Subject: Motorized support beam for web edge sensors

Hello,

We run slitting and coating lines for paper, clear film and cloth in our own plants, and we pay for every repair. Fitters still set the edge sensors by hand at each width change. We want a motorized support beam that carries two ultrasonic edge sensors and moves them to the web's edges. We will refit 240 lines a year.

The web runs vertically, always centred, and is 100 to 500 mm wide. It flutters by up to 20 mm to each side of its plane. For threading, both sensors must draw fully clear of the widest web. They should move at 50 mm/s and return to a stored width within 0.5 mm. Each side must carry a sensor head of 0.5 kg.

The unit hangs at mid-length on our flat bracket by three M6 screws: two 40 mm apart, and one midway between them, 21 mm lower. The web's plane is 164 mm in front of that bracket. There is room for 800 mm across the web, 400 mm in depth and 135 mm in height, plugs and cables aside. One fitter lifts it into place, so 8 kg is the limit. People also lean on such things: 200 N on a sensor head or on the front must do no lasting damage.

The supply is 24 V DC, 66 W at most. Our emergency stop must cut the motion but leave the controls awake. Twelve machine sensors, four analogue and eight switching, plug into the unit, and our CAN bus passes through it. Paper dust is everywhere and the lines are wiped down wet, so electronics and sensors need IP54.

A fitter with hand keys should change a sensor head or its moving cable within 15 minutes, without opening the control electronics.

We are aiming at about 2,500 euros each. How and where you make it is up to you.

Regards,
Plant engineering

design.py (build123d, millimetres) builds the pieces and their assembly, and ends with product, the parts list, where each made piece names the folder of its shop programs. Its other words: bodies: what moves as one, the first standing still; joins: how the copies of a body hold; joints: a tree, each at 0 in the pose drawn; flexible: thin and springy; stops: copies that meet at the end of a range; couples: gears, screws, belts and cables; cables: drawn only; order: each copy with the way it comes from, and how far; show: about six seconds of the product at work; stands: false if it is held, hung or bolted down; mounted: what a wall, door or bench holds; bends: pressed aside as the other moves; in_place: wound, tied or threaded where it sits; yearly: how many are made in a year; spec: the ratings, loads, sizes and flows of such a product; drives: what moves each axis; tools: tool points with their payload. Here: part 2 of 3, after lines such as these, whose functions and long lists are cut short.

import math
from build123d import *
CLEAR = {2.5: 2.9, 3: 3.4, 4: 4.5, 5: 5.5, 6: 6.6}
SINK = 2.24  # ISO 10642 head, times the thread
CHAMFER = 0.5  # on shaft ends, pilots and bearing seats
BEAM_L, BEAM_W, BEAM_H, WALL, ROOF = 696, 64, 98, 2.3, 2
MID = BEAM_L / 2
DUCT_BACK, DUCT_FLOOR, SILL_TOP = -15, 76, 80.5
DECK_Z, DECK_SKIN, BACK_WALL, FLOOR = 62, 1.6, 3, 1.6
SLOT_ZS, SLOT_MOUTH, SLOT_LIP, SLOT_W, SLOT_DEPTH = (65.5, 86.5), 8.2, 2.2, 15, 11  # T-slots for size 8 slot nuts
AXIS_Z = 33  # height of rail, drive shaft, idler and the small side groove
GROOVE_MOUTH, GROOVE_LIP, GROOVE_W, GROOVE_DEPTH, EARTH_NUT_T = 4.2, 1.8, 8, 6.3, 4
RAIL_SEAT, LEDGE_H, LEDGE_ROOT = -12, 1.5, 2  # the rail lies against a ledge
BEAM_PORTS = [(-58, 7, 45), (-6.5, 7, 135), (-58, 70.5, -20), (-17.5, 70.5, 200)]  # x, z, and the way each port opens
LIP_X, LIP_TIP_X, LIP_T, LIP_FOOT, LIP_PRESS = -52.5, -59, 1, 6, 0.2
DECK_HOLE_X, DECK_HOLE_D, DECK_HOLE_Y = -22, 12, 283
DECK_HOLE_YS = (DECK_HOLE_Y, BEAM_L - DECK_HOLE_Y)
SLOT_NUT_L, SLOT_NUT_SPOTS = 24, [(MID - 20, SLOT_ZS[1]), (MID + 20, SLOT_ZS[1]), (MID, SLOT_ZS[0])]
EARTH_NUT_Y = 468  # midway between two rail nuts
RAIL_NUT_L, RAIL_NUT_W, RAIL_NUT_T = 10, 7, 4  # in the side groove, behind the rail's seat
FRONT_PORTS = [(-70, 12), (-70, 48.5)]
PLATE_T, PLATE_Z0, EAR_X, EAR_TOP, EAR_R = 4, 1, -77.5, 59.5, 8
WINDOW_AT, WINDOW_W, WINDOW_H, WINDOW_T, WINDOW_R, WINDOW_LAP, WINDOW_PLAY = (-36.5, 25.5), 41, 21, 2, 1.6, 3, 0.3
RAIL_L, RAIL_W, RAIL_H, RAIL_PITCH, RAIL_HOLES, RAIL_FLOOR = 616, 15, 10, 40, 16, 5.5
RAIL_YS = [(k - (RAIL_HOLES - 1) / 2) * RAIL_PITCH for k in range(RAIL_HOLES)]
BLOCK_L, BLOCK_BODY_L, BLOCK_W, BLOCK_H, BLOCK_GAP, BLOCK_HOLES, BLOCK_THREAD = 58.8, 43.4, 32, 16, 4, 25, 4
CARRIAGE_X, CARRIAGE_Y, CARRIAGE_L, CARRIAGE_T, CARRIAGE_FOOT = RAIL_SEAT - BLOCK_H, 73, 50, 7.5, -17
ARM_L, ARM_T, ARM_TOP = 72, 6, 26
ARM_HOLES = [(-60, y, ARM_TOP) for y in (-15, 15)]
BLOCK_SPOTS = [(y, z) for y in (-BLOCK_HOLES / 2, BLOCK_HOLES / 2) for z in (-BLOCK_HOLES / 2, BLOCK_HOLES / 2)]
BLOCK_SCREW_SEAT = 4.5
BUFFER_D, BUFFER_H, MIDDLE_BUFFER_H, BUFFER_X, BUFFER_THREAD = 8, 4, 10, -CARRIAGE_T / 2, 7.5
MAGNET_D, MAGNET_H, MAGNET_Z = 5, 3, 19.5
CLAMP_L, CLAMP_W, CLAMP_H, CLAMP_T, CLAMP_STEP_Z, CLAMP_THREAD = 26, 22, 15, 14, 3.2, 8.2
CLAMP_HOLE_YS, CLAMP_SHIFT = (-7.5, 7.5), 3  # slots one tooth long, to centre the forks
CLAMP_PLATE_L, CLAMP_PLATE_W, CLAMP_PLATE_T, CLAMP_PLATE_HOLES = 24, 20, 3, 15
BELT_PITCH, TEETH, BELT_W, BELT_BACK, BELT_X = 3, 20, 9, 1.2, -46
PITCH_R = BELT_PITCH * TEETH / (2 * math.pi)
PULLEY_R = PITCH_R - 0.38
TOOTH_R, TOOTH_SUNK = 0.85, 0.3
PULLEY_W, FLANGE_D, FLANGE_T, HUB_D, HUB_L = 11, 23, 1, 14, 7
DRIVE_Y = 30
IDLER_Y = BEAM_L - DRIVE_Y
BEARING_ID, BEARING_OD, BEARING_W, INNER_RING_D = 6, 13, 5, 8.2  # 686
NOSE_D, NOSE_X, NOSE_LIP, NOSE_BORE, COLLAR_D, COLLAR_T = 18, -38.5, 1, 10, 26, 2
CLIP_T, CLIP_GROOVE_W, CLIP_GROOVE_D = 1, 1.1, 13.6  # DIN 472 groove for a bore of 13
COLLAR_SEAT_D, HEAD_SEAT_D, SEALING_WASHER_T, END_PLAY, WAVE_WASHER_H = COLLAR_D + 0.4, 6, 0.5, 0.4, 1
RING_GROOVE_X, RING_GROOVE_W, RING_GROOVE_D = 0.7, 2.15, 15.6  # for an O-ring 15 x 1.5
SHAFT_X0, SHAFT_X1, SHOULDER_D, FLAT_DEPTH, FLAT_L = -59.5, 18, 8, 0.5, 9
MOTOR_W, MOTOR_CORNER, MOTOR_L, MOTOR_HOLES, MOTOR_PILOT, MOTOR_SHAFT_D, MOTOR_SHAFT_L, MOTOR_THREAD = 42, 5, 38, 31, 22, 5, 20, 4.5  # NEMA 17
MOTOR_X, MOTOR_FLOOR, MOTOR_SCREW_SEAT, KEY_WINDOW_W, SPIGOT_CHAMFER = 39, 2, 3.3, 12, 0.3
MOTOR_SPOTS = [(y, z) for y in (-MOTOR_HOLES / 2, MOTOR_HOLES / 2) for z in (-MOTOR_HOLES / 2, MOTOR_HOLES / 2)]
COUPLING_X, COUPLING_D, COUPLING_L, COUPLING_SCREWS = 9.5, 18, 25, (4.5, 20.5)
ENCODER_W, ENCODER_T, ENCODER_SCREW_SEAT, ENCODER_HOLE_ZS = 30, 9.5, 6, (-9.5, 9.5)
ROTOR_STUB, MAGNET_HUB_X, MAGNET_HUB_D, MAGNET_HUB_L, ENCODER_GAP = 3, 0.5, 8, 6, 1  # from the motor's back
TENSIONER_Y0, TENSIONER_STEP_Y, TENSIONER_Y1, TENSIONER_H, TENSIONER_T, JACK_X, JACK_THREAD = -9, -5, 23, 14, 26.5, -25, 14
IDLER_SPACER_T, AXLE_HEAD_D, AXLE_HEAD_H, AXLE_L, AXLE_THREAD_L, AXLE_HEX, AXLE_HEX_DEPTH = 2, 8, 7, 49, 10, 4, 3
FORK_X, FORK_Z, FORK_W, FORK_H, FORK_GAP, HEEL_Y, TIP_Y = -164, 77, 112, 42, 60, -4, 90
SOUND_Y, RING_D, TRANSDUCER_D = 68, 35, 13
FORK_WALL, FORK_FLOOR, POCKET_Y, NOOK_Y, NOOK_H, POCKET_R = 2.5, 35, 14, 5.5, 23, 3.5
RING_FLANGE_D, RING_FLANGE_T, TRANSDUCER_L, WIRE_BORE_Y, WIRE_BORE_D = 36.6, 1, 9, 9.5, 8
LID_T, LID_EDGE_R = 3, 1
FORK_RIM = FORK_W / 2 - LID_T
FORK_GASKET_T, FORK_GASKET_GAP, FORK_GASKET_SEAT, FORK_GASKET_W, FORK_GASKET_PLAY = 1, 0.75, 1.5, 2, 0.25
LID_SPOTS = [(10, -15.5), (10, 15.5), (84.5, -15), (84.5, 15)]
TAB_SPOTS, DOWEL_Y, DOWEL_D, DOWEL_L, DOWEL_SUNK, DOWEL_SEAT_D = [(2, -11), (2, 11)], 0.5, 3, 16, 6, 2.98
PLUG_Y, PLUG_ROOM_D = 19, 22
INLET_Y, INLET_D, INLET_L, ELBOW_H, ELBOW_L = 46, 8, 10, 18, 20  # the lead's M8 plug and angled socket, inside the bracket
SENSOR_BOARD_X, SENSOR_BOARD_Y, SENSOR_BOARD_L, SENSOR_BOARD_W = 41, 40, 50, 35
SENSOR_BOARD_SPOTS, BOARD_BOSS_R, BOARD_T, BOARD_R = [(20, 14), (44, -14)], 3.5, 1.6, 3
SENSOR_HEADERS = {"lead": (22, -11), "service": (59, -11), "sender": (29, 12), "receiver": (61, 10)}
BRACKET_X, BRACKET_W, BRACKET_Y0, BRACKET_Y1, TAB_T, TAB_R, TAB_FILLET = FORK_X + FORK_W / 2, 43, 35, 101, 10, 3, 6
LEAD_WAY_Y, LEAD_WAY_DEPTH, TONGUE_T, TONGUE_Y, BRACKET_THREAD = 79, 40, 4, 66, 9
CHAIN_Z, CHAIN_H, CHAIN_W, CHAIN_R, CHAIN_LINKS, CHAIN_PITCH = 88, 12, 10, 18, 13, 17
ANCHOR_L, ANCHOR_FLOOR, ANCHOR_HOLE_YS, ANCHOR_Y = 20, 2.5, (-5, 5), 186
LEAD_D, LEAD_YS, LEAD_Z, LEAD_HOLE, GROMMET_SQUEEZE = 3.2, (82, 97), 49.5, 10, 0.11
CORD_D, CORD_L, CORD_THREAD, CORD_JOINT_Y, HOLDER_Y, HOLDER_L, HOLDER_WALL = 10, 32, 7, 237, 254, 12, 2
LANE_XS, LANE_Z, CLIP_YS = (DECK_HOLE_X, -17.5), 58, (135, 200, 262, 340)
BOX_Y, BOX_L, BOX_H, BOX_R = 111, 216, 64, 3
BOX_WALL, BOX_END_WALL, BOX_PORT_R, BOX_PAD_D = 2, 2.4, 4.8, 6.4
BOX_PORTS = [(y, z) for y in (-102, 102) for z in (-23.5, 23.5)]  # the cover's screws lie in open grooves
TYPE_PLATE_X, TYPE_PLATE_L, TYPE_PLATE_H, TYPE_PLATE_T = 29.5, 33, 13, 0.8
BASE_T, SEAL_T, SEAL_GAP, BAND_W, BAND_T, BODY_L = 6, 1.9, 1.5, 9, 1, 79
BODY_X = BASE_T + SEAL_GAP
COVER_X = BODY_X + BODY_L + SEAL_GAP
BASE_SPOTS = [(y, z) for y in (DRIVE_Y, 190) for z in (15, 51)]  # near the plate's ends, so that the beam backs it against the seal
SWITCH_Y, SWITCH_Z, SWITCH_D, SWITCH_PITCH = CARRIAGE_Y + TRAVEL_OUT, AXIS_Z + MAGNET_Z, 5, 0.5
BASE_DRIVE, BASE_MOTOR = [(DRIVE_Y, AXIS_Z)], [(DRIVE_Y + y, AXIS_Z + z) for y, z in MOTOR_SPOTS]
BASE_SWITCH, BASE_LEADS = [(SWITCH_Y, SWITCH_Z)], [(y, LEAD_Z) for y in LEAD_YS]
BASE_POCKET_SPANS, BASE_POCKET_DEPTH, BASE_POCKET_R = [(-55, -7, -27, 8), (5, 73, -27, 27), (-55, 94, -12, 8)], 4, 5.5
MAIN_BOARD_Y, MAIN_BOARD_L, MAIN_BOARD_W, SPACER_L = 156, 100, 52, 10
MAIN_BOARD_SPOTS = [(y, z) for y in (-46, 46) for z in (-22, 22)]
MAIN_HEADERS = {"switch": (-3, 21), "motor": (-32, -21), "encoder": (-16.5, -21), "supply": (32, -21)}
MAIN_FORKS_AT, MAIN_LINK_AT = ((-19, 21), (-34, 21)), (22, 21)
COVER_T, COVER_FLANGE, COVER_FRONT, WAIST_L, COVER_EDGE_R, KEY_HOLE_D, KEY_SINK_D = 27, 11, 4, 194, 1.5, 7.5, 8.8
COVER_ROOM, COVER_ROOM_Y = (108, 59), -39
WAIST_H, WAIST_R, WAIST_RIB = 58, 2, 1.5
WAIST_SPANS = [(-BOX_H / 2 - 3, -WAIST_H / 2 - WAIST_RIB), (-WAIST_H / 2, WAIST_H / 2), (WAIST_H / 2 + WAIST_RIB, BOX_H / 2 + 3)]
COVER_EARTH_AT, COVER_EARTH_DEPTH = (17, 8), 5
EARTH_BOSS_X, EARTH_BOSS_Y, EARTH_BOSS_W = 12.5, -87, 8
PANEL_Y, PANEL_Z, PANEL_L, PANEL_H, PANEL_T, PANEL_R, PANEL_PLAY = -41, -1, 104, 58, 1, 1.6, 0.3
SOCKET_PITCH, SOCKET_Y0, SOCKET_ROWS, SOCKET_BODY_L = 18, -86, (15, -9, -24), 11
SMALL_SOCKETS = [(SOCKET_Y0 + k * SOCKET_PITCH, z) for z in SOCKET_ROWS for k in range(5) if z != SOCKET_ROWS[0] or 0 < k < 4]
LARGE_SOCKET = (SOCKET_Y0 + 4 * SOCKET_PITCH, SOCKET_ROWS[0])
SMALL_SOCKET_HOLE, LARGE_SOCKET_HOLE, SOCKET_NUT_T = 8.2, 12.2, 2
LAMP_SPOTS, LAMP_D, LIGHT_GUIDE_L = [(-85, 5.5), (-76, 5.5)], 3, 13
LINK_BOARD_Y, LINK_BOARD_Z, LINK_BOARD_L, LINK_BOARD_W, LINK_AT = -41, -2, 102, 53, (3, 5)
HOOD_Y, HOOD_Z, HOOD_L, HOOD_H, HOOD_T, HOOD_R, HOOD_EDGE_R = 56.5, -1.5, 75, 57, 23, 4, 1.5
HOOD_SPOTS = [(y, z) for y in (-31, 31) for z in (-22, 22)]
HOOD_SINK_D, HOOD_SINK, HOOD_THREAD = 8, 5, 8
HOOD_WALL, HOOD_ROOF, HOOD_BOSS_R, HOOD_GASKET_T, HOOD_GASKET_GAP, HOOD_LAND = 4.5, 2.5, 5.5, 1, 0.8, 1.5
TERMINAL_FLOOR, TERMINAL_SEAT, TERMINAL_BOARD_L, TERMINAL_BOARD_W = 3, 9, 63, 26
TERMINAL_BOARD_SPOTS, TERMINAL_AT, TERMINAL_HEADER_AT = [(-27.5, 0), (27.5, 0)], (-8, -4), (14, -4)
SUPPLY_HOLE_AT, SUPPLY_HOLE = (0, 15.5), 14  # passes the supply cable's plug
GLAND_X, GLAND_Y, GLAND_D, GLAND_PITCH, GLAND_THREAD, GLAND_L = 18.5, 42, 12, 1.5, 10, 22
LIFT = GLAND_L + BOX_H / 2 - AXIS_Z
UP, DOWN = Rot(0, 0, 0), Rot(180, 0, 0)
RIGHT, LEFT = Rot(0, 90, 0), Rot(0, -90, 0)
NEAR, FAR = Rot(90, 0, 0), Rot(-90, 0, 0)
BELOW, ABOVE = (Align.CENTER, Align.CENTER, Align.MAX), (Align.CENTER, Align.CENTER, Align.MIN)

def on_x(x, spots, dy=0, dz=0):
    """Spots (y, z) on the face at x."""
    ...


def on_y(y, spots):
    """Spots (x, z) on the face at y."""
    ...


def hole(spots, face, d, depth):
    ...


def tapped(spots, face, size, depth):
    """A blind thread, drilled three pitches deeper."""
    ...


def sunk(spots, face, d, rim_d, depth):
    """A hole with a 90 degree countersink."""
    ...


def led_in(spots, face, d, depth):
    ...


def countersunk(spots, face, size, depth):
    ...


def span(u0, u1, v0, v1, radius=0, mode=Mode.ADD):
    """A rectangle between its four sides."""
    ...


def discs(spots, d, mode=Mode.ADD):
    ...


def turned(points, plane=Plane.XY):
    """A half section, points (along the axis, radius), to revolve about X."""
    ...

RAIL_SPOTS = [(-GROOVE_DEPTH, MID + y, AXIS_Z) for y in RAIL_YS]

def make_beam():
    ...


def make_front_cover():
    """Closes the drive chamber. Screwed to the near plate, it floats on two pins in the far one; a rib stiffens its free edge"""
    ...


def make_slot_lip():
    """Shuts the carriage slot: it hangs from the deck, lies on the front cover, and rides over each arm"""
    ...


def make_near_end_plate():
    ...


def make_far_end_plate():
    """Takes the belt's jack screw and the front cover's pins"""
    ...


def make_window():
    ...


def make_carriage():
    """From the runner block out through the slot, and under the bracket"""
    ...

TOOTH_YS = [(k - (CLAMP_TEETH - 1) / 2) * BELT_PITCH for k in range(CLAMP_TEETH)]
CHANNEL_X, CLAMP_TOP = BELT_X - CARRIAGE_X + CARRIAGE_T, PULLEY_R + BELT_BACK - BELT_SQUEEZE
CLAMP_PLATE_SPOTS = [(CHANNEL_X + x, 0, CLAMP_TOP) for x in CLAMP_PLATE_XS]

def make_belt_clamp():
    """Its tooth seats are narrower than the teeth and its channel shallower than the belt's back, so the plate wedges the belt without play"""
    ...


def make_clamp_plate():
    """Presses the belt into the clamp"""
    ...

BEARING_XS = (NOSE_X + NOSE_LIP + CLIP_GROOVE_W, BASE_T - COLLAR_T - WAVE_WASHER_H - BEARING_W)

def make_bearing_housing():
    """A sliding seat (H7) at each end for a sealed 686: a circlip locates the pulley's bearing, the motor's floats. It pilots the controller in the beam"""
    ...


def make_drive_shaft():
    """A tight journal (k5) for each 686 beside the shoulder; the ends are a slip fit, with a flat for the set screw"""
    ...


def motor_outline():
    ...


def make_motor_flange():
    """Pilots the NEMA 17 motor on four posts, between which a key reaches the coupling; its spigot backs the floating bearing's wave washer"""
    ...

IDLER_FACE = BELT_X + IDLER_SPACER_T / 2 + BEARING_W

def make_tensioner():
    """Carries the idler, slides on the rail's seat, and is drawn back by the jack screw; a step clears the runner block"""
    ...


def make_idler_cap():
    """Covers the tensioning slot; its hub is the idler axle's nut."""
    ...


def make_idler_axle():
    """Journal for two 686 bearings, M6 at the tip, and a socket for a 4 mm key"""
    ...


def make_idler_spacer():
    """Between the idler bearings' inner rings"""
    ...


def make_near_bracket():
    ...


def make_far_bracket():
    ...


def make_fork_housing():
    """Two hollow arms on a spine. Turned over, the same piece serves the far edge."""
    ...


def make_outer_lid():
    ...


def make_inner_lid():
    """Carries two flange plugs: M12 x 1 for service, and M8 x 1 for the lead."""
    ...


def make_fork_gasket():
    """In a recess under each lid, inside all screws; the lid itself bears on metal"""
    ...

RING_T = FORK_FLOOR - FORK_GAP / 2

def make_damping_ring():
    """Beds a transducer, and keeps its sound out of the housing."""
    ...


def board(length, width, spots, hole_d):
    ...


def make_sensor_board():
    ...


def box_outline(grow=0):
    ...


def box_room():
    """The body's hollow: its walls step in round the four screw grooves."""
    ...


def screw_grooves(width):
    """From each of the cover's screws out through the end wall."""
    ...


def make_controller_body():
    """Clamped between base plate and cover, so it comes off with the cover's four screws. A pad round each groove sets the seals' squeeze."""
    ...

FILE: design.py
def make_type_plate():
    with BuildPart() as plate:
        with BuildSketch():
            RectangleRounded(TYPE_PLATE_L, TYPE_PLATE_H, 0.5)
        extrude(amount=TYPE_PLATE_T)
    return plate.part


def make_sealing_frame():
    """A band round the joint, with a web inside it that is squeezed on the body's end face; 50 Shore A."""
    with BuildPart() as frame:
        with BuildSketch():
            add(box_outline(BAND_T))
            add(box_outline(), mode=Mode.SUBTRACT)
        extrude(amount=BAND_W)
        with BuildSketch(Plane.XY.offset(BASE_T - (SEAL_T - SEAL_GAP) / 2)):
            add(box_outline(BAND_T / 2))
            add(box_room(), mode=Mode.SUBTRACT)
            add(screw_grooves(BOX_PAD_D + 0.3), mode=Mode.SUBTRACT)
        extrude(amount=SEAL_T)
    return frame.part


def on_base(x, spots):
    """Spots given on the beam, in the controller's own sizes."""
    return on_x(x, spots, -BOX_Y, -AXIS_Z)


def base_pocket():
    with BuildSketch() as pocket:
        for sides in BASE_POCKET_SPANS:
            span(*sides)
        offset(amount=-BASE_POCKET_R, kind=Kind.ARC)
        offset(amount=BASE_POCKET_R, kind=Kind.ARC)
    return pocket.sketch


def make_base_plate():
    """Carries motor and main board, and is screwed to the beam from the drive chamber"""
    with BuildPart() as base:
        extrude(Plane.YZ * box_outline(), amount=BASE_T)
        led_in(on_base(BASE_T - COLLAR_T, BASE_DRIVE), RIGHT, NOSE_D, BASE_T)
        hole(on_base(BASE_T, BASE_DRIVE), RIGHT, COLLAR_SEAT_D, COLLAR_T)
        hole(on_base(0, BASE_MOTOR), LEFT, CLEAR[3], BASE_T)
        hole(on_base(0, BASE_MOTOR), LEFT, HEAD_SEAT_D, MOTOR_SCREW_SEAT)
        hole(on_x(0, BOX_PORTS), LEFT, 4, BASE_T)
        hole(on_base(0, BASE_SPOTS), LEFT, 4, BASE_T)
        hole(on_base(0, BASE_SWITCH), LEFT, SWITCH_D, BASE_T)
        hole(on_base(0, BASE_LEADS), LEFT, LEAD_HOLE, BASE_T)
        hole(on_x(0, MAIN_BOARD_SPOTS, MAIN_BOARD_Y - BOX_Y), LEFT, 3, BASE_T)
        extrude(Plane.YZ.offset(BASE_T) * base_pocket(), amount=-BASE_POCKET_DEPTH, mode=Mode.SUBTRACT)
    return base.part


def hood_outline(inset=0):
    with BuildSketch() as outline:
        RectangleRounded(HOOD_L - 2 * inset, HOOD_H - 2 * inset, HOOD_R - inset)
    return outline.sketch


def terminal_room(bosses=()):
    """The hollow under the hood, less its screw bosses, and less the bosses that carry the terminal board."""
    with BuildSketch() as room:
        Rectangle(HOOD_L - 2 * HOOD_WALL, HOOD_H - 2 * HOOD_WALL)
        discs(HOOD_SPOTS, 2 * HOOD_BOSS_R, Mode.SUBTRACT)
        for y, z in bosses:
            discs([(y, z)], 2 * BOARD_BOSS_R, Mode.SUBTRACT)
            span(y, math.copysign(HOOD_L, y), z - BOARD_BOSS_R, z + BOARD_BOSS_R, mode=Mode.SUBTRACT)
        offset(amount=-POCKET_R, kind=Kind.ARC)
        offset(amount=POCKET_R, kind=Kind.ARC)
    return room.sketch


def socket_room(boss=False):
    """The hollow behind the panel; near its floor a boss keeps the earth thread blind."""
    with BuildSketch() as room:
        with Locations((COVER_ROOM_Y, 0)):
            Rectangle(*COVER_ROOM)
        if boss:
            span(-BOX_L, EARTH_BOSS_Y, COVER_EARTH_AT[1] - EARTH_BOSS_W / 2, COVER_EARTH_AT[1] + EARTH_BOSS_W / 2, mode=Mode.SUBTRACT)
        offset(amount=-POCKET_R, kind=Kind.ARC)
        offset(amount=POCKET_R, kind=Kind.ARC)
    return room.sketch


def panel_outline(play=0):
    with BuildSketch() as outline:
        with Locations((PANEL_Y, PANEL_Z)):
            RectangleRounded(PANEL_L + 2 * play, PANEL_H + 2 * play, PANEL_R)
    return outline.sketch


def make_controller_cover():
    """Sockets behind the panel, a sealed terminal compartment under the hood, and a waist that gives the four screws their flange."""
    hood = Plane.YZ * Pos(HOOD_Y, HOOD_Z)
    with BuildPart() as cover:
        extrude(Plane.YZ * box_outline(), amount=COVER_T)
        fillet(cover.faces().sort_by(Axis.X)[-1].edges(), COVER_EDGE_R)
        for side in (-1, 1):
            with BuildSketch(Plane.XZ.offset(side * WAIST_L / 2)):
                for z0, z1 in WAIST_SPANS:
                    span(COVER_FLANGE, COVER_T - COVER_FRONT, z0, z1, WAIST_R)
            extrude(amount=side * BOX_L, mode=Mode.SUBTRACT)
        extrude(Plane.YZ * socket_room(), amount=EARTH_BOSS_X, mode=Mode.SUBTRACT)
        extrude(Plane.YZ * socket_room(boss=True), amount=COVER_T - COVER_FRONT, mode=Mode.SUBTRACT)
        extrude(Plane.YZ.offset(COVER_T) * panel_outline(PANEL_PLAY), amount=-PANEL_T, mode=Mode.SUBTRACT)
        extrude(Pos(COVER_T) * hood * hood_outline(HOOD_LAND), amount=-HOOD_GASKET_GAP, mode=Mode.SUBTRACT)
        extrude(Pos(TERMINAL_SEAT) * hood * terminal_room(), amount=COVER_T, mode=Mode.SUBTRACT)
        extrude(Pos(TERMINAL_FLOOR) * hood * terminal_room(TERMINAL_BOARD_SPOTS), amount=TERMINAL_SEAT - TERMINAL_FLOOR, mode=Mode.SUBTRACT)
        hole(on_x(COVER_FLANGE, BOX_PORTS), RIGHT, CLEAR[4], COVER_FLANGE)
        sunk(on_x(COVER_T, BOX_PORTS), RIGHT, KEY_HOLE_D, KEY_SINK_D, COVER_FRONT)
        hole(on_x(COVER_T, SMALL_SOCKETS), RIGHT, SMALL_SOCKET_HOLE, COVER_FRONT)
        hole(on_x(COVER_T, [LARGE_SOCKET]), RIGHT, LARGE_SOCKET_HOLE, COVER_FRONT)
        hole(on_x(COVER_T, LAMP_SPOTS), RIGHT, LAMP_D, COVER_FRONT)
        tapped(on_x(COVER_T - HOOD_GASKET_GAP, HOOD_SPOTS, HOOD_Y, HOOD_Z), RIGHT, 4, HOOD_THREAD)
        hole(on_x(TERMINAL_SEAT, TERMINAL_BOARD_SPOTS, HOOD_Y, HOOD_Z), RIGHT, 3, TERMINAL_SEAT)
        hole(on_x(TERMINAL_FLOOR, [SUPPLY_HOLE_AT], HOOD_Y, HOOD_Z), RIGHT, SUPPLY_HOLE, TERMINAL_FLOOR)
        hole([(GLAND_X, GLAND_Y, -BOX_H / 2)], DOWN, GLAND_D, GLAND_THREAD)
        tapped(on_y(-WAIST_L / 2, [COVER_EARTH_AT]), NEAR, 4, COVER_EARTH_DEPTH)
    return cover.part


def make_panel():
    with BuildPart() as panel:
        with BuildSketch():
            add(panel_outline())
            discs(SMALL_SOCKETS, SMALL_SOCKET_HOLE + PANEL_PLAY, Mode.SUBTRACT)
            discs([LARGE_SOCKET], LARGE_SOCKET_HOLE + PANEL_PLAY, Mode.SUBTRACT)
            discs(LAMP_SPOTS, LAMP_D + 2 * PANEL_PLAY, Mode.SUBTRACT)
        extrude(amount=PANEL_T)
    return panel.part


def make_terminal_hood():
    with BuildPart() as hood:
        extrude(Plane.YZ * hood_outline(), amount=HOOD_T)
        fillet(hood.faces().sort_by(Axis.X)[-1].edges(), HOOD_EDGE_R)
        extrude(Plane.YZ * terminal_room(), amount=HOOD_T - HOOD_ROOF, mode=Mode.SUBTRACT)
        hole(on_x(HOOD_T, HOOD_SPOTS), RIGHT, CLEAR[4], HOOD_T)
        hole(on_x(HOOD_T, HOOD_SPOTS), RIGHT, HOOD_SINK_D, HOOD_SINK)
    return hood.part


def make_hood_gasket():
    """Glued to the hood; a recess in the cover sets its squeeze"""
    with BuildPart() as gasket:
        with BuildSketch():
            add(hood_outline(HOOD_LAND + 0.2))
            add(terminal_room(), mode=Mode.SUBTRACT)
            discs(HOOD_SPOTS, CLEAR[4], Mode.SUBTRACT)
        extrude(amount=HOOD_GASKET_T)
    return gasket.part


def make_main_board():
    return board(MAIN_BOARD_L, MAIN_BOARD_W, MAIN_BOARD_SPOTS, 3.2)


def make_connector_board():
    return board(LINK_BOARD_L, LINK_BOARD_W, [], 0)


def make_terminal_board():
    return board(TERMINAL_BOARD_L, TERMINAL_BOARD_W, TERMINAL_BOARD_SPOTS, 3.2)


# ================================================================ bought parts, drawn simply
def screw(kind, size, length):
    """ISO 4762 cap, ISO 7380 button, ISO 10642 countersunk or ISO 4026 set screw, with its hexagon socket."""
    r, tip = size / 2, 0.12 * size
    shank = [(-length, 0), (-length, r - tip), (tip - length, r)]
    if kind == "cap":
        head, key = {2.5: 2.25, 3: 2.75, 4: 3.5, 5: 4.25}[size], {2.5: 2, 3: 2.5, 4: 3, 5: 4}[size]
        top, depth = size, 0.55 * size
        points = [*shank, (0, r), (0, head), (0.9 * top, head), (top, head - 0.1 * size), (top, 0)]
    elif kind == "button":
        top, key, depth = 0.55 * size, {3: 2, 4: 2.5}[size], 0.33 * size
        points = [*shank, (0, r), (0, 0.95 * size), (0.08 * size, 0.95 * size), (0.22 * size, 0.86 * size), (0.43 * size, 0.62 * size), (top, 0.39 * size), (top, 0)]
    elif kind == "sunk":
        top, key, depth = 0, {3: 2, 4: 2.5}[size], 0.44 * size
        points = [*shank, (r - SINK * r, r), (0, SINK * r), (0, 0)]
    else:
        top, key, depth = 0, 1.5, min(0.39 * length, 2.4)
        points = [*shank, (0, r), (0, 0)]
    with BuildPart() as part:
        revolve(turned([(radius, z) for z, radius in points], Plane.XZ), Axis.Z)
        with BuildSketch(Plane.XY.offset(top)):
            RegularPolygon(key / 2, 6, major_radius=False)
        extrude(amount=-depth, mode=Mode.SUBTRACT)
    return part.part


def stack(*steps, bore=0):
    """Round or hexagonal steps along z: (z0, z1, d), or (z0, z1, width across flats, "hex")."""
    with BuildPart() as part:
        for z0, z1, d, *hexagon in steps:
            with BuildSketch(Plane.XY.offset(z0)):
                RegularPolygon(d / 2, 6, major_radius=False) if hexagon else Circle(d / 2)
            extrude(amount=z1 - z0)
        if bore:
            Hole(bore / 2)
    return part.part


def rail_section(play=0):
    with BuildSketch() as section:
        span(-RAIL_H - play, 0, -RAIL_W / 2 - play, RAIL_W / 2 + play)
        chamfer(section.vertices().group_by(Axis.X)[-1], CHAMFER)
        for side in (-1, 1):
            span(-8 + play, -6 - play, side * (RAIL_W / 2 - 1 + play), side * RAIL_W, mode=Mode.SUBTRACT)
    return section.sketch


def make_rail():
    with BuildPart() as rail:
        extrude(Plane.XZ * rail_section(), amount=RAIL_L / 2, both=True)
        hole([(-RAIL_H, y, 0) for y in RAIL_YS], LEFT, 3.5, RAIL_H)
        hole([(-RAIL_H, y, 0) for y in RAIL_YS], LEFT, 6, RAIL_H - RAIL_FLOOR)
    return rail.part


def make_runner_block():
    with BuildPart() as block:
        with BuildSketch(Plane.XZ):
            span(-BLOCK_H, -BLOCK_GAP, -BLOCK_W / 2, BLOCK_W / 2, 0.5)
        extrude(amount=BLOCK_BODY_L / 2, both=True)
        with BuildSketch(Plane.XZ):
            span(0.4 - BLOCK_H, -BLOCK_GAP, 0.4 - BLOCK_W / 2, BLOCK_W / 2 - 0.4, 1)
        extrude(amount=BLOCK_L / 2, both=True)
        extrude(Plane.XZ * rail_section(0.03), amount=BLOCK_L, both=True, mode=Mode.SUBTRACT)
        hole(on_x(-BLOCK_H, BLOCK_SPOTS), LEFT, 3, BLOCK_THREAD)
    return block.part


def make_slot_nut():
    with BuildPart() as nut:
        with BuildSketch(Plane.XZ) as section:
            span(-SLOT_LIP - 6, -SLOT_LIP, -6.8, 6.8)
            chamfer(section.vertices().group_by(Axis.X)[0], 2.5)
            span(-SLOT_LIP, -0.5, -4, 4)
        extrude(amount=SLOT_NUT_L / 2, both=True)
        hole([(0, 0, 0)], RIGHT, 6, SLOT_DEPTH)
        with Locations((1.5 - SLOT_DEPTH + 0.6, 8, 0)):  # spring ball
            Sphere(2.1)
    return nut.part


def make_earth_nut():
    with BuildPart() as nut:
        with BuildSketch(Plane.XZ):
            span(-GROOVE_LIP - EARTH_NUT_T, -GROOVE_LIP, -3.8, 3.8)
        extrude(amount=10, both=True)
        hole([(0, 0, 0)], RIGHT, 4, GROOVE_DEPTH)
    return nut.part


def make_rail_nut():
    """Lies on the groove's floor, so that the rail's screws pull on steel and not on a thread in the beam."""
    with BuildPart() as nut:
        with BuildSketch(Plane.XZ):
            span(0, RAIL_NUT_T, -RAIL_NUT_W / 2, RAIL_NUT_W / 2)
        extrude(amount=RAIL_NUT_L / 2, both=True)
        hole([(0, 0, 0)], LEFT, 3, RAIL_NUT_T)
    return nut.part


TOOTH_SHIFT = (DRIVE_Y - CARRIAGE_Y - TOOTH_YS[0]) % BELT_PITCH  # from the pulleys' crowns back to the belt's next tooth
TOOTH_PHASE = math.degrees(TOOTH_SHIFT / PITCH_R)


def pulley_body():
    with BuildPart() as pulley:
        with BuildSketch(Plane.YZ):
            Circle(PULLEY_R)
            with PolarLocations(PULLEY_R - TOOTH_SUNK, TEETH, TOOTH_PHASE):
                Circle(TOOTH_R + 0.1, mode=Mode.SUBTRACT)
        extrude(amount=PULLEY_W / 2, both=True)
        for side in (-1, 1):
            with BuildSketch(Plane.YZ.offset(side * PULLEY_W / 2)):
                Circle(FLANGE_D / 2)
            extrude(amount=side * FLANGE_T)
    return pulley.part


HUB_SCREW_X = -PULLEY_W / 2 - FLANGE_T - HUB_L / 2


def make_drive_pulley():
    with BuildPart() as pulley:
        add(pulley_body())
        with BuildSketch(Plane.YZ.offset(-PULLEY_W / 2 - FLANGE_T)):
            Circle(HUB_D / 2)
        extrude(amount=-HUB_L)
        hole([(PULLEY_W, 0, 0)], RIGHT, BEARING_ID + 0.02, 3 * PULLEY_W)
        hole([(HUB_SCREW_X, 0, HUB_D / 2)], UP, 3, HUB_D / 2)
    return pulley.part


def make_idler_pulley():
    with BuildPart() as pulley:
        add(pulley_body())
        hole([(PULLEY_W, 0, 0)], RIGHT, BEARING_OD - 2, 2 * PULLEY_W)
        hole([(IDLER_SPACER_T / 2, 0, 0)], LEFT, BEARING_OD - 0.005, PULLEY_W)
        hole([(-IDLER_SPACER_T / 2, 0, 0)], RIGHT, BEARING_OD - 0.005, PULLEY_W)
    return pulley.part


def make_belt():
    run, r = IDLER_Y - DRIVE_Y, PULLEY_R - TOOTH_SUNK
    upper = [(BELT_PITCH * (k + 1) - TOOTH_SHIFT - run / 2, r) for k in range(round(run / BELT_PITCH))]
    turns = [math.radians(90 + TOOTH_PHASE + k * 360 / TEETH) for k in range(TEETH // 2)]
    half = upper + [(r * math.cos(t) - run / 2, r * math.sin(t)) for t in turns]
    with BuildPart() as belt:
        with BuildSketch(Plane.YZ):
            SlotCenterToCenter(run, 2 * (PULLEY_R + BELT_BACK))
            SlotCenterToCenter(run, 2 * PULLEY_R, mode=Mode.SUBTRACT)
            discs(half + [(-y, -z) for y, z in half], 2 * TOOTH_R)
        extrude(amount=BELT_W / 2, both=True)
    return belt.part


def make_coupling():
    with BuildPart() as coupling:
        with BuildSketch(Plane.YZ):
            Circle(COUPLING_D / 2)
        extrude(amount=COUPLING_L)
        for x in (9, 12, 15):  # beam cuts
            with BuildSketch(Plane.YZ.offset(x)):
                Circle(COUPLING_D / 2)
                Circle(COUPLING_D / 2 - 3, mode=Mode.SUBTRACT)
            extrude(amount=0.8, mode=Mode.SUBTRACT)
        hole([(0, 0, 0)], LEFT, BEARING_ID + 0.02, SHAFT_X1 - COUPLING_X + 0.5)
        hole([(COUPLING_L, 0, 0)], RIGHT, MOTOR_SHAFT_D + 0.02, COUPLING_L)
        hole([(x, 0, COUPLING_D / 2) for x in COUPLING_SCREWS], UP, 3, COUPLING_D / 2)
    return coupling.part


MOTOR_PLUG_AT = (MOTOR_L - 5, MOTOR_W / 2 + 7, 0)


def make_motor():
    with BuildPart() as motor:
        extrude(Plane.YZ * motor_outline(), amount=MOTOR_L)
        with BuildSketch(Plane.YZ.offset(8)):  # lamination stack between the end bells
            Rectangle(MOTOR_W + 1, MOTOR_W + 1)
            Circle(MOTOR_W / 2 + 4, mode=Mode.SUBTRACT)
        extrude(amount=MOTOR_L - 18, mode=Mode.SUBTRACT)
        with BuildSketch(Plane.YZ):
            Circle(MOTOR_PILOT / 2 - 0.02)
        extrude(amount=-2)
        with Locations(MOTOR_PLUG_AT):
            Box(7, 8, 16, align=(Align.CENTER, Align.MAX, Align.CENTER))
        hole([(MOTOR_L, 0, 0)], RIGHT, MOTOR_SHAFT_D + 0.06, MOTOR_L + 2)
        hole([(MOTOR_L - 8, 0, 0)], RIGHT, 22.3, MOTOR_L - 16)
        hole(on_x(0, MOTOR_SPOTS), LEFT, 3, MOTOR_THREAD)
        hole([(MOTOR_L, 0, z) for z in ENCODER_HOLE_ZS], RIGHT, 2.5, 5)
    return motor.part


def make_motor_rotor():
    r = MOTOR_SHAFT_D / 2
    with BuildPart() as rotor:
        revolve(turned([(-MOTOR_SHAFT_L, 0), (-MOTOR_SHAFT_L, r), (8.05, r), (8.05, 11), (MOTOR_L - 8.05, 11), (MOTOR_L - 8.05, r), (MOTOR_L + ROTOR_STUB, r), (MOTOR_L + ROTOR_STUB, 0)]), Axis.X)
        with BuildSketch(Plane.XY.offset(r - FLAT_DEPTH)):
            span(-MOTOR_SHAFT_L, -3, -r, r)
        extrude(amount=FLAT_DEPTH, mode=Mode.SUBTRACT)
    return rotor.part


def make_encoder():
    with BuildPart() as encoder:
        with BuildSketch(Plane.YZ):
            RectangleRounded(ENCODER_W, ENCODER_W, 4)
        extrude(amount=ENCODER_T)
        hole([(0, 0, 0)], LEFT, MAGNET_HUB_D + 2 * ENCODER_GAP, MAGNET_HUB_X + MAGNET_HUB_L + ENCODER_GAP)
        hole([(ENCODER_T, 0, z) for z in ENCODER_HOLE_ZS], RIGHT, CLEAR[2.5], ENCODER_T)
        hole([(ENCODER_T, 0, z) for z in ENCODER_HOLE_ZS], RIGHT, 5, ENCODER_T - ENCODER_SCREW_SEAT)
    return encoder.part


def make_encoder_magnet():
    """The encoder's turning part: a diametric magnet 6 x 2.5 in a hub, glued on the motor's rear stub."""
    with BuildPart() as hub:
        Cylinder(MAGNET_HUB_D / 2, MAGNET_HUB_L, align=ABOVE)
        hole([(0, 0, 0)], DOWN, MOTOR_SHAFT_D + 0.04, ROTOR_STUB - MAGNET_HUB_X)
    return hub.part


def make_circlip():
    with BuildPart() as clip:
        with BuildSketch():
            Circle(CLIP_GROOVE_D / 2)
            Circle(NOSE_BORE / 2, mode=Mode.SUBTRACT)
            span(0, CLIP_GROOVE_D, -1.5, 1.5, mode=Mode.SUBTRACT)
        extrude(amount=CLIP_T)
    return clip.part


def make_chain_anchor():
    with BuildPart() as anchor:
        with BuildSketch(Plane.XZ):
            span(-CHAIN_W, 0, -CHAIN_H / 2, CHAIN_H / 2)
            span(-CHAIN_W, -ANCHOR_FLOOR, 2 - CHAIN_H / 2, CHAIN_H / 2 - 2, mode=Mode.SUBTRACT)
        extrude(amount=ANCHOR_L / 2, both=True)
        countersunk([(-ANCHOR_FLOOR, y, 0) for y in ANCHOR_HOLE_YS], LEFT, 3, ANCHOR_FLOOR)
    return anchor.part


CORD_X = -ANCHOR_FLOOR - CORD_D / 2  # the coupling's axis, from the duct's back wall


def make_socket_holder():
    barb = 0.5
    with BuildPart() as holder:
        with BuildSketch(Plane.XZ):
            span(CORD_X - 3.5, 0, -CORD_D / 2 - HOLDER_WALL, CORD_D / 2 + HOLDER_WALL, 1)
            discs([(CORD_X, 0)], CORD_D, Mode.SUBTRACT)
            span(2 * CORD_X, CORD_X, barb - CORD_D / 2, CORD_D / 2 - barb, mode=Mode.SUBTRACT)
        extrude(amount=HOLDER_L / 2, both=True)
        hole([(CORD_X, 0, 0)], LEFT, SINK * 3, CORD_D / 2)
        countersunk([(-ANCHOR_FLOOR, 0, 0)], LEFT, 3, ANCHOR_FLOOR)
    return holder.part


def make_duct_socket():
    with BuildPart() as socket:
        add(stack((0, CORD_L - 8, CORD_D), (CORD_L - 8, CORD_L, 6)))
        hole([(0, 0, 0)], DOWN, INLET_D, CORD_THREAD)
    return socket.part


def make_fork_socket():
    with BuildPart() as socket:
        add(stack((INLET_L + 0.5 - CORD_THREAD, ELBOW_H + CORD_D / 2, CORD_D)))
        with BuildSketch(Plane.XZ):
            discs([(0, ELBOW_H)], 7)
        extrude(amount=-ELBOW_L)
        hole([(0, 0, INLET_L)], UP, INLET_D, INLET_L)
    return socket.part


def make_cable_clip():
    lanes = [(x - sum(LANE_XS) / 2, LANE_Z - DECK_Z) for x in LANE_XS]
    with BuildPart() as clip:
        with BuildSketch(Plane.XZ):
            span(-5.5, 5.5, LANE_Z - DECK_Z - 2.2, 0, 0.5)
            discs(lanes, LEAD_D + 0.2, Mode.SUBTRACT)
            for x, z in lanes:
                span(x - 1.2, x + 1.2, 2 * z, z, mode=Mode.SUBTRACT)
        extrude(amount=5, both=True)
    return clip.part


XH, PH, ZH = (2.5, 4.9, 5.75, 7, 9.8), (2, 3.9, 4.5, 6, 8), (1.5, 3, 3.5, 4.5, 5.6)  # JST headers: pitch, length beyond the pins, width, height, height with plug
PLUG_GRIP = 0.08  # the friction lock


def make_header(series, poles):
    pitch, ends, width, height, _ = series
    length = pitch * (poles - 1) + ends
    with BuildPart() as header:
        Box(length, width, height, align=ABOVE)
        with BuildSketch(Plane.XY.offset(2)):
            Rectangle(length - 1.6, width - 1.6)
            span(-1.5, -0.5, 0, -width)  # key slot
        extrude(amount=height, mode=Mode.SUBTRACT)
    return header.part


def make_plug(series, poles):
    pitch, ends, width, height, top = series
    length = pitch * (poles - 1) + ends
    with BuildPart() as plug:
        with BuildSketch(Plane.XY.offset(2)):
            Rectangle(length - 1.6, width - 1.6 + PLUG_GRIP)
            span(-1.4, -0.6, 0, -width / 2)
        extrude(amount=top - 2)
        with Locations((0, 0, top)):
            Box(length, width - 1.6, 1, align=BELOW)
    return plug.part


TERMINAL_POLES, TERMINAL_PITCH, TERMINAL_W, TERMINAL_H = 5, 5.08, 9.8, 13.8
TERMINAL_YS = [(k - (TERMINAL_POLES - 1) / 2) * TERMINAL_PITCH for k in range(TERMINAL_POLES)]


def make_terminal_block():
    with BuildPart() as block:
        Box(TERMINAL_POLES * TERMINAL_PITCH, TERMINAL_W, TERMINAL_H, align=ABOVE)
        hole([(x, 0, TERMINAL_H) for x in TERMINAL_YS], UP, 3.8, 3)
        hole([(x, -TERMINAL_W / 2, 5) for x in TERMINAL_YS], NEAR, 3, 6)
    return block.part


def make_fork_plug():
    with BuildPart() as plug:
        add(stack((-5, 0, 12), (0, 4, 17, "hex"), (4, 13, 12)))
        hole([(0, 0, 13)], UP, 9.5, 8)
        with Locations((0, 0, 5)):
            with PolarLocations(2.5, 4):
                Cylinder(0.5, 6, align=ABOVE)
    return plug.part


def make_socket_cap(thread, d, length):
    with BuildPart() as cap:
        Cylinder(d / 2, length, align=ABOVE)
        fillet(cap.edges().sort_by(Axis.Z)[-1], 1)
        hole([(0, 0, 0)], DOWN, thread, length - 1)
    return cap.part


def make_gland():
    with BuildPart() as gland:
        add(stack((-8, 0, GLAND_D), (0, 3.5, 15, "hex"), (3.5, 5.5, GLAND_D), (5.5, GLAND_L, 16.7), bore=6.5))
        fillet(gland.edges().group_by(Axis.Z)[-1].sort_by(SortBy.RADIUS)[-1], 3)
    return gland.part


def make_grommet(d, wall, lead):
    """Slit along one side, to go round a finished lead; the hole presses the slit shut."""
    waist = d + round(GROMMET_SQUEEZE * (d - lead), 1)
    return stack((-wall - 1, -wall, waist + 0.7), (-wall, 0, waist), (0, 1.5, d + 2.5), bore=lead)


def make_deck_grommet():
    """Slit likewise. It lines the hole through both skins, and grips the lead at its top only."""
    deck = DUCT_FLOOR - DECK_Z
    with BuildPart() as grommet:
        add(stack((-deck, 0, DECK_HOLE_D + 0.7), (0, 1, DECK_HOLE_D + 1.2), bore=LEAD_D))
        hole([(0, 0, -deck)], DOWN, DECK_HOLE_D - 2, deck - 3)
    return grommet.part


def make_blanking_plug():
    """A thin cup, whose barb snaps behind the beam's floor."""
    r, barb = DECK_HOLE_D / 2, 0.35
    with BuildPart() as plug:
        revolve(turned([(0, 0), (0, 1), (r + 1.5, 1), (r + 1.5, 0), (r, 0), (r, -FLOOR - 0.2), (r + barb, -FLOOR - 0.2), (r - barb, -FLOOR - 3), (r - 1, -FLOOR - 3), (r - 1, 0)], Plane.XZ), Axis.Z)
    return plug.part


def make_board_spacer():
    with BuildPart() as spacer:
        add(stack((-5, 0, 3), (0, SPACER_L, 5.5, "hex")))
        hole([(0, 0, SPACER_L)], UP, 3, 7)
    return spacer.part


# ================================================================ places
def at(x=0, y=0, z=0):
    return Pos(x, y, z + LIFT)


def point(place, x=0, y=0, z=0):
    return [round(v, 3) for v in (place * Pos(x, y, z)).position]


def set_at(place, spots, face, part):
    return [place * Pos(*spot) * face * part for spot in spots]


FLAT = Location(Plane.YZ)  # a flat piece, stood up to face the controller's front
OVER = Rot(180, 0, 0)
BEAM = at()
RAIL = at(RAIL_SEAT, MID, AXIS_Z)
CARRIAGES = [at(CARRIAGE_X, y, AXIS_Z) for y in (CARRIAGE_Y, BEAM_L - CARRIAGE_Y)]
CLAMPS = [CARRIAGES[0] * Pos(-CARRIAGE_T), CARRIAGES[1] * Pos(-CARRIAGE_T) * OVER]
BRACKETS = [at(BRACKET_X, y, FORK_Z) for y in (0, BEAM_L)]
FORKS = [at(FORK_X, 0, FORK_Z), at(FORK_X, BEAM_L, FORK_Z) * OVER]
SENSOR_BOARDS = [fork * Pos(SENSOR_BOARD_X, SENSOR_BOARD_Y) * FLAT for fork in FORKS]
SENSOR_PORTS = {name: [fork * Pos(SENSOR_BOARD_X + BOARD_T, *spot) * FLAT for fork in FORKS] for name, spot in SENSOR_HEADERS.items()}
INLETS = [fork * Pos(FORK_W / 2, INLET_Y) * RIGHT for fork in FORKS]
RINGS = [fork * Pos(side * FORK_FLOOR, SOUND_Y) * face for fork in FORKS for side, face in ((1, RIGHT), (-1, LEFT))]
FIXED_ANCHORS = [at(DUCT_BACK, y, CHAIN_Z) for y in (ANCHOR_Y, BEAM_L - ANCHOR_Y)]
MOVING_ANCHORS = [at(BRACKET_X + BRACKET_W + TONGUE_T, y, CHAIN_Z) * Rot(0, 180, 0) for y in (TONGUE_Y, BEAM_L - TONGUE_Y)]
HOLDERS = [at(DUCT_BACK, y, CHAIN_Z) for y in (HOLDER_Y, BEAM_L - HOLDER_Y)]

CORD_JOINTS = [at(DUCT_BACK + CORD_X, y, CHAIN_Z) * face for y, face in ((CORD_JOINT_Y, FAR), (BEAM_L - CORD_JOINT_Y, NEAR))]
DRIVE, IDLER = at(0, DRIVE_Y, AXIS_Z), at(0, IDLER_Y, AXIS_Z)
SHAFT = DRIVE * Rot(90, 0, 0)  # the flats look toward the near end
BEARINGS = [*[DRIVE * Pos(x) * RIGHT for x in BEARING_XS], *[IDLER * Pos(IDLER_FACE - x) * RIGHT for x in (BEARING_W, 2 * BEARING_W + IDLER_SPACER_T)]]
BOX = at(0, BOX_Y, AXIS_Z)
COVER = BOX * Pos(COVER_X)
HOOD = COVER * Pos(COVER_T, HOOD_Y, HOOD_Z)
MAIN_BOARD = at(BASE_T + SPACER_L, MAIN_BOARD_Y, AXIS_Z) * FLAT
LINK_BOARD = COVER * Pos(COVER_T - COVER_FRONT - SOCKET_BODY_L - BOARD_T, LINK_BOARD_Y, LINK_BOARD_Z) * FLAT
TERMINAL_BOARD = COVER * Pos(TERMINAL_SEAT, HOOD_Y, HOOD_Z) * FLAT
MAIN_PORTS = {name: MAIN_BOARD * Pos(*spot, BOARD_T) for name, spot in MAIN_HEADERS.items()}
HEADERS = [MAIN_PORTS["supply"], TERMINAL_BOARD * Pos(*TERMINAL_HEADER_AT, BOARD_T)]
LEAD_PORTS = [*SENSOR_PORTS["lead"], *[MAIN_BOARD * Pos(*spot, BOARD_T) for spot in MAIN_FORKS_AT]]
TRANSDUCER_PORTS = [SENSOR_PORTS[name][side] for side in (0, 1) for name in ("receiver", "sender")]
LINK_HEADERS = [MAIN_BOARD * Pos(*MAIN_LINK_AT, BOARD_T), LINK_BOARD * Pos(*LINK_AT) * Rot(0, 180, 0)]

if __name__ == "__main__":
    cap_m25x6, cap_m25x10, cap_m3x6, cap_m3x8, cap_m3x16 = screw("cap", 2.5, 6), screw("cap", 2.5, 10), screw("cap", 3, 6), screw("cap", 3, 8), screw("cap", 3, 16)
    cap_m3x20, cap_m3x40, cap_m4x8, cap_m4x10 = screw("cap", 3, 20), screw("cap", 3, 40), screw("cap", 4, 8), screw("cap", 4, 10)
    cap_m4x25, cap_m4x100, cap_m5x12, button_m4x6 = screw("cap", 4, 25), screw("cap", 4, 100), screw("cap", 5, 12), screw("button", 4, 6)
    sunk_m3x6, sunk_m3x10, sunk_m3x12 = screw("sunk", 3, 6), screw("sunk", 3, 10), screw("sunk", 3, 12)
    sunk_m4x12, sunk_m4x20 = screw("sunk", 4, 12), screw("sunk", 4, 20)
    set_m3x12, sealing_washer = screw("set", 3, 12), stack((0, SEALING_WASHER_T, 5.5), bore=3.2)
    set_m3x4, set_m3x6, washer = screw("set", 3, 4), screw("set", 3, 6), stack((0, 0.8, 8), bore=4.3)
    inner_ring, outer_ring = stack((0, BEARING_W, INNER_RING_D), bore=BEARING_ID), stack((0, BEARING_W, BEARING_OD), bore=INNER_RING_D + 0.06)
    buffer, blanking_plug = stack((-6, 0, 3), (0, BUFFER_H, BUFFER_D)), make_blanking_plug()
    deck_grommet, long_grommet, cable_clip, holder = make_deck_grommet(), make_grommet(LEAD_HOLE, BASE_T + BACK_WALL, LEAD_D), make_cable_clip(), make_socket_holder()
    fork_inlet, fork_socket, duct_socket = stack((-5, 0, INLET_D), (0, 3, 11, "hex"), (3, INLET_L, INLET_D)), make_fork_socket(), make_duct_socket()
    chain_plug = stack((CORD_THREAD - CORD_L, CORD_THREAD - CORD_L + 8, 6), (CORD_THREAD - CORD_L + 8, 0, CORD_D), (0, CORD_THREAD, INLET_D))
    transducer, dowel = stack((-RING_T, TRANSDUCER_L - RING_T, TRANSDUCER_D)), stack((0, DOWEL_L, DOWEL_D))
    small_socket, small_nut, small_cap = stack((-SOCKET_BODY_L, 0, 10), (0, 11.5, 8)), stack((0, SOCKET_NUT_T, 10), bore=8), make_socket_cap(8, 9.5, 6.5)
    large_socket, large_nut, large_cap = stack((-SOCKET_BODY_L, 0, 15), (0, 14, 12)), stack((0, SOCKET_NUT_T, 15), bore=12), make_socket_cap(12, 14.5, 9)
    light_guide, board_spacer, slot_nut = stack((-LIGHT_GUIDE_L, 0, LAMP_D - 0.05), (0, 0.6, LAMP_D + 1)), make_board_spacer(), make_slot_nut()
    header, plug, link_header, link_plug = make_header(XH, 4), make_plug(XH, 4), make_header(XH, 8), make_plug(XH, 8)
    sensor_header, sensor_plug, fork_plug, anchor = make_header(ZH, 4), make_plug(ZH, 4), make_fork_plug(), make_chain_anchor()
    service_header, service_plug, transducer_header, transducer_plug = make_header(ZH, 3), make_plug(ZH, 3), make_header(ZH, 2), make_plug(ZH, 2)
    block, carriage, clamp, clamp_plate, frame = make_runner_block(), make_carriage(), make_belt_clamp(), make_clamp_plate(), make_sealing_frame()
    housing, outer_lid, inner_lid, gasket = make_fork_housing(), make_outer_lid(), make_inner_lid(), make_fork_gasket()
    ring, sensor_board = make_damping_ring(), make_sensor_board()
    gasket_x, socket_x = FORK_RIM - (FORK_GASKET_GAP + FORK_GASKET_T) / 2, COVER_T - COVER_FRONT
    earth_points = [at(0, EARTH_NUT_Y, AXIS_Z) * RIGHT, COVER * Pos(COVER_EARTH_AT[0], -WAIST_L / 2, COVER_EARTH_AT[1]) * NEAR]

    assembly = Compound(children=[
        BEAM * make_beam(),  # Beam-1
        BEAM * make_front_cover(),  # Front cover-1
        at(LIP_X, 0, DECK_Z) * make_slot_lip(),  # Slot lip-1
        BEAM * make_near_end_plate(),  # Near end plate-1
        at(0, BEAM_L) * make_far_end_plate(),  # Far end plate-1
        at(WINDOW_AT[0], WINDOW_T - PLATE_T, WINDOW_AT[1]) * NEAR * make_window(),  # Window-1
        *set_at(BEAM, on_y(-PLATE_T, BEAM_PORTS), NEAR, sunk_m4x12),  # End plate screw
        *set_at(BEAM, on_y(BEAM_L + PLATE_T, BEAM_PORTS), FAR, sunk_m4x12),  # End plate screw
        *set_at(BEAM, on_y(-PLATE_T, FRONT_PORTS), NEAR, sunk_m3x12),  # Front cover screw
        *set_at(BEAM, on_y(BEAM_L + PLATE_T, FRONT_PORTS), FAR, set_m3x12),  # Front cover pin
        *set_at(BEAM, on_x(0, SLOT_NUT_SPOTS), UP, slot_nut),  # Slot nut
        at(0, EARTH_NUT_Y, AXIS_Z) * make_earth_nut(),  # Earth nut-1
        *set_at(BEAM, RAIL_SPOTS, UP, make_rail_nut()),  # Rail nut
        *[place * washer for place in earth_points],  # Earth washer
        earth_points[0] * Pos(0, 0, 0.8) * button_m4x6,  # Beam earth screw-1
        earth_points[1] * Pos(0, 0, 0.8) * stack((0, 3.2, 7, "hex"), bore=4),  # Earth lock nut-1
        earth_points[1] * Pos(0, 0, 6) * cap_m4x10,  # Cover earth screw-1
        *set_at(BEAM, [(DECK_HOLE_X, y, 0) for y in DECK_HOLE_YS], DOWN, blanking_plug),  # Blanking plug
        *set_at(BEAM, [(DECK_HOLE_X, y, DUCT_FLOOR) for y in DECK_HOLE_YS], UP, deck_grommet),  # Deck grommet
        *set_at(BEAM, [(sum(LANE_XS) / 2, y, DECK_Z) for y in CLIP_YS], UP, cable_clip),  # Cable clip
        *[place * holder for place in HOLDERS],  # Socket holder
        *[place * Pos(-ANCHOR_FLOOR) * LEFT * sunk_m3x6 for place in HOLDERS],  # Holder screw
        *[place * duct_socket for place in CORD_JOINTS],  # Duct socket
        *[place * chain_plug for place in CORD_JOINTS],  # Chain plug
        RAIL * make_rail(),  # Rail-1
        *set_at(RAIL, [(-RAIL_FLOOR, y, 0) for y in RAIL_YS], LEFT, cap_m3x16),  # Rail screw
        *[place * Pos(BLOCK_H) * block for place in CARRIAGES],  # Runner block
        *[place * carriage for place in CARRIAGES],  # Carriage
        *[s for place in CARRIAGES for s in set_at(place, on_x(-BLOCK_SCREW_SEAT, BLOCK_SPOTS), LEFT, cap_m3x8)],  # Carriage screw
        *[place * clamp for place in CLAMPS],  # Belt clamp
        *[s for place in CLAMPS for s in set_at(place, [(-CLAMP_T, y, 0) for y in CLAMP_HOLE_YS], LEFT, cap_m3x20)],  # Clamp screw
        *[place * Pos(CHANNEL_X, 0, CLAMP_TOP) * clamp_plate for place in CLAMPS],  # Clamp plate
        *[s for place in CLAMPS for s in set_at(place * Pos(0, 0, CLAMP_PLATE_T), CLAMP_PLATE_SPOTS, UP, cap_m3x8)],  # Clamp plate screw
        CARRIAGES[0] * Pos(BUFFER_X, -CARRIAGE_L / 2) * NEAR * buffer,  # Buffer-1
        CARRIAGES[1] * Pos(BUFFER_X, CARRIAGE_L / 2) * FAR * buffer,  # Buffer-2
        CARRIAGES[0] * Pos(BUFFER_X, CARRIAGE_L / 2) * FAR * stack((-6, 0, 3), (0, MIDDLE_BUFFER_H, BUFFER_D)),  # Middle buffer-1
        CARRIAGES[0] * Pos(0, 0, MAGNET_Z) * LEFT * stack((0, MAGNET_H, MAGNET_D)),  # Magnet-1
        at(BELT_X, MID, AXIS_Z) * make_belt(),  # Belt-1
        SHAFT * Pos(BELT_X) * make_drive_pulley(),  # Drive pulley-1
        SHAFT * Pos(BELT_X + HUB_SCREW_X, 0, BEARING_ID / 2 - FLAT_DEPTH + 4) * set_m3x4,  # Pulley set screw-1
        SHAFT * make_drive_shaft(),  # Drive shaft-1
        SHAFT * Pos(COUPLING_X) * make_coupling(),  # Coupling-1
        *set_at(SHAFT, [(COUPLING_X + x, 0, d / 2 - FLAT_DEPTH + 6) for x, d in zip(COUPLING_SCREWS, (BEARING_ID, MOTOR_SHAFT_D))], UP, set_m3x6),  # Coupling set screw
        *[place * inner_ring for place in BEARINGS],  # Bearing inner ring
        *[place * outer_ring for place in BEARINGS],  # Bearing outer ring
        DRIVE * make_bearing_housing(),  # Bearing housing-1
        DRIVE * Pos(BEARING_XS[0] - CLIP_T) * RIGHT * make_circlip(),  # Circlip-1
        DRIVE * Pos(BEARING_XS[1] + BEARING_W) * RIGHT * stack((0, WAVE_WASHER_H, BEARING_OD - 0.2), bore=NOSE_BORE + 0.4),  # Wave washer-1
        DRIVE * Pos(RING_GROOVE_X + RING_GROOVE_W / 2) * RIGHT * Torus(8.25, 0.75),  # Housing seal-1
        SHAFT * make_motor_flange(),  # Motor flange-1
        DRIVE * Pos(MOTOR_X) * make_motor(),  # Motor-1
        SHAFT * Pos(MOTOR_X) * make_motor_rotor(),  # Motor rotor-1
        *set_at(DRIVE, on_x(MOTOR_SCREW_SEAT, MOTOR_SPOTS), LEFT, sealing_washer),  # Sealing washer
        *set_at(DRIVE, on_x(MOTOR_SCREW_SEAT - SEALING_WASHER_T, MOTOR_SPOTS), LEFT, cap_m3x40),  # Motor screw
        DRIVE * Pos(MOTOR_X + MOTOR_L) * make_encoder(),  # Encoder-1
        SHAFT * Pos(MOTOR_X + MOTOR_L + MAGNET_HUB_X) * RIGHT * make_encoder_magnet(),  # Encoder magnet-1
        *set_at(DRIVE, [(MOTOR_X + MOTOR_L + ENCODER_SCREW_SEAT, 0, z) for z in ENCODER_HOLE_ZS], RIGHT, cap_m25x10),  # Encoder screw
        IDLER * Pos(BELT_X) * make_idler_pulley(),  # Idler pulley-1
        IDLER * Pos(BELT_X - IDLER_SPACER_T / 2) * RIGHT * make_idler_spacer(),  # Idler spacer-1
        IDLER * Pos(2 * BELT_X - IDLER_FACE) * make_idler_axle(),  # Idler axle-1
        IDLER * make_tensioner(),  # Tensioner-1
        IDLER * make_idler_cap(),  # Idler cap-1
        at(JACK_X, BEAM_L + PLATE_T, AXIS_Z) * FAR * sunk_m4x20,  # Jack screw-1
        BRACKETS[0] * make_near_bracket(),  # Near bracket-1
        BRACKETS[1] * make_far_bracket(),  # Far bracket-1
        *[s for place in CARRIAGES for s in set_at(place * Pos(0, 0, -ARM_T), ARM_HOLES, DOWN, cap_m5x12)],  # Bracket screw
        *[place * anchor for place in MOVING_ANCHORS + FIXED_ANCHORS],  # Chain anchor
        *[s for place in MOVING_ANCHORS + FIXED_ANCHORS for s in set_at(place, [(-ANCHOR_FLOOR, y, 0) for y in ANCHOR_HOLE_YS], LEFT, sunk_m3x6)],  # Anchor screw
        *[fork * housing for fork in FORKS],  # Fork housing
        *[fork * Pos(LID_T - FORK_W / 2) * outer_lid for fork in FORKS],  # Outer lid
        *[fork * Pos(FORK_W / 2 - LID_T) * inner_lid for fork in FORKS],  # Inner lid
        *[fork * Pos(x) * FLAT * gasket for fork in FORKS for x in (gasket_x, -gasket_x - FORK_GASKET_T)],  # Fork gasket
        *[s for fork in FORKS for side, face in ((1, RIGHT), (-1, LEFT)) for s in set_at(fork, on_x(side * FORK_W / 2, LID_SPOTS), face, sunk_m3x10)],  # Lid screw
        *[s for fork in FORKS for s in set_at(fork, on_x(FORK_W / 2 + TAB_T, TAB_SPOTS), RIGHT, sunk_m4x20)],  # Fork screw
        *[fork * Pos(FORK_RIM - DOWEL_SUNK, DOWEL_Y) * RIGHT * dowel for fork in FORKS],  # Dowel
        *[place * ring for place in RINGS],  # Damping ring
        *[place * transducer for place in RINGS],  # Transducer
        *[fork * Pos(FORK_W / 2, PLUG_Y) * RIGHT * fork_plug for fork in FORKS],  # Fork plug
        *[place * fork_inlet for place in INLETS],  # Fork inlet
        *[place * fork_socket for place in INLETS],  # Fork socket
        *[place * sensor_board for place in SENSOR_BOARDS],  # Sensor board
        *[s for fork in FORKS for s in set_at(fork, on_x(SENSOR_BOARD_X + BOARD_T, SENSOR_BOARD_SPOTS), RIGHT, cap_m25x6)],  # Sensor board screw
        *[place * sensor_header for place in LEAD_PORTS],  # Sensor header
        *[place * sensor_plug for place in LEAD_PORTS],  # Sensor plug
        *[place * service_header for place in SENSOR_PORTS["service"]],  # Service header
        *[place * service_plug for place in SENSOR_PORTS["service"]],  # Service plug
        *[place * transducer_header for place in TRANSDUCER_PORTS],  # Transducer header
        *[place * transducer_plug for place in TRANSDUCER_PORTS],  # Transducer plug
        BOX * make_base_plate(),  # Base plate-1
        *set_at(BEAM, on_x(-BACK_WALL, BASE_SPOTS), LEFT, cap_m4x8),  # Base screw
        *set_at(BEAM, [(BASE_T, y, LEAD_Z) for y in LEAD_YS], RIGHT, long_grommet),  # Long grommet
        at(CARRIAGE_X + 1.5, SWITCH_Y, SWITCH_Z) * RIGHT * stack((0, 40, SWITCH_D)),  # Reference switch-1
        at(BASE_T, SWITCH_Y, SWITCH_Z) * RIGHT * stack((0, 2.5, 8, "hex"), bore=SWITCH_D),  # Switch nut-1
        *[place * frame for place in (BOX * FLAT, COVER * Pos(BASE_T) * FLAT * Rot(0, 180, 0))],  # Sealing frame
        BOX * Pos(BODY_X) * make_controller_body(),  # Controller body-1
        BOX * Pos(TYPE_PLATE_X, -BOX_L / 2) * NEAR * make_type_plate(),  # Type plate-1
        *set_at(MAIN_BOARD, [(*spot, -SPACER_L) for spot in MAIN_BOARD_SPOTS], UP, board_spacer),  # Board spacer
        MAIN_BOARD * make_main_board(),  # Main board-1
        *set_at(MAIN_BOARD, [(*spot, BOARD_T) for spot in MAIN_BOARD_SPOTS], UP, cap_m3x6),  # Board screw
        *[place * header for place in HEADERS],  # Header
        *[place * plug for place in HEADERS],  # Plug
        MAIN_PORTS["motor"] * make_header(XH, 6),  # Motor header-1
        MAIN_PORTS["motor"] * make_plug(XH, 6),  # Motor plug-1
        MAIN_PORTS["encoder"] * make_header(PH, 4),  # Encoder header-1
        MAIN_PORTS["encoder"] * make_plug(PH, 4),  # Encoder plug-1
        MAIN_PORTS["switch"] * make_header(PH, 3),  # Switch header-1
        MAIN_PORTS["switch"] * make_plug(PH, 3),  # Switch plug-1
        *[place * link_header for place in LINK_HEADERS],  # Link header
        *[place * link_plug for place in LINK_HEADERS],  # Link plug
        COVER * make_controller_cover(),  # Controller cover-1
        *set_at(COVER, on_x(COVER_FLANGE, BOX_PORTS), RIGHT, cap_m4x100),  # Cover screw
        COVER * Pos(COVER_T - PANEL_T) * FLAT * make_panel(),  # Panel-1
        LINK_BOARD * make_connector_board(),  # Connector board-1
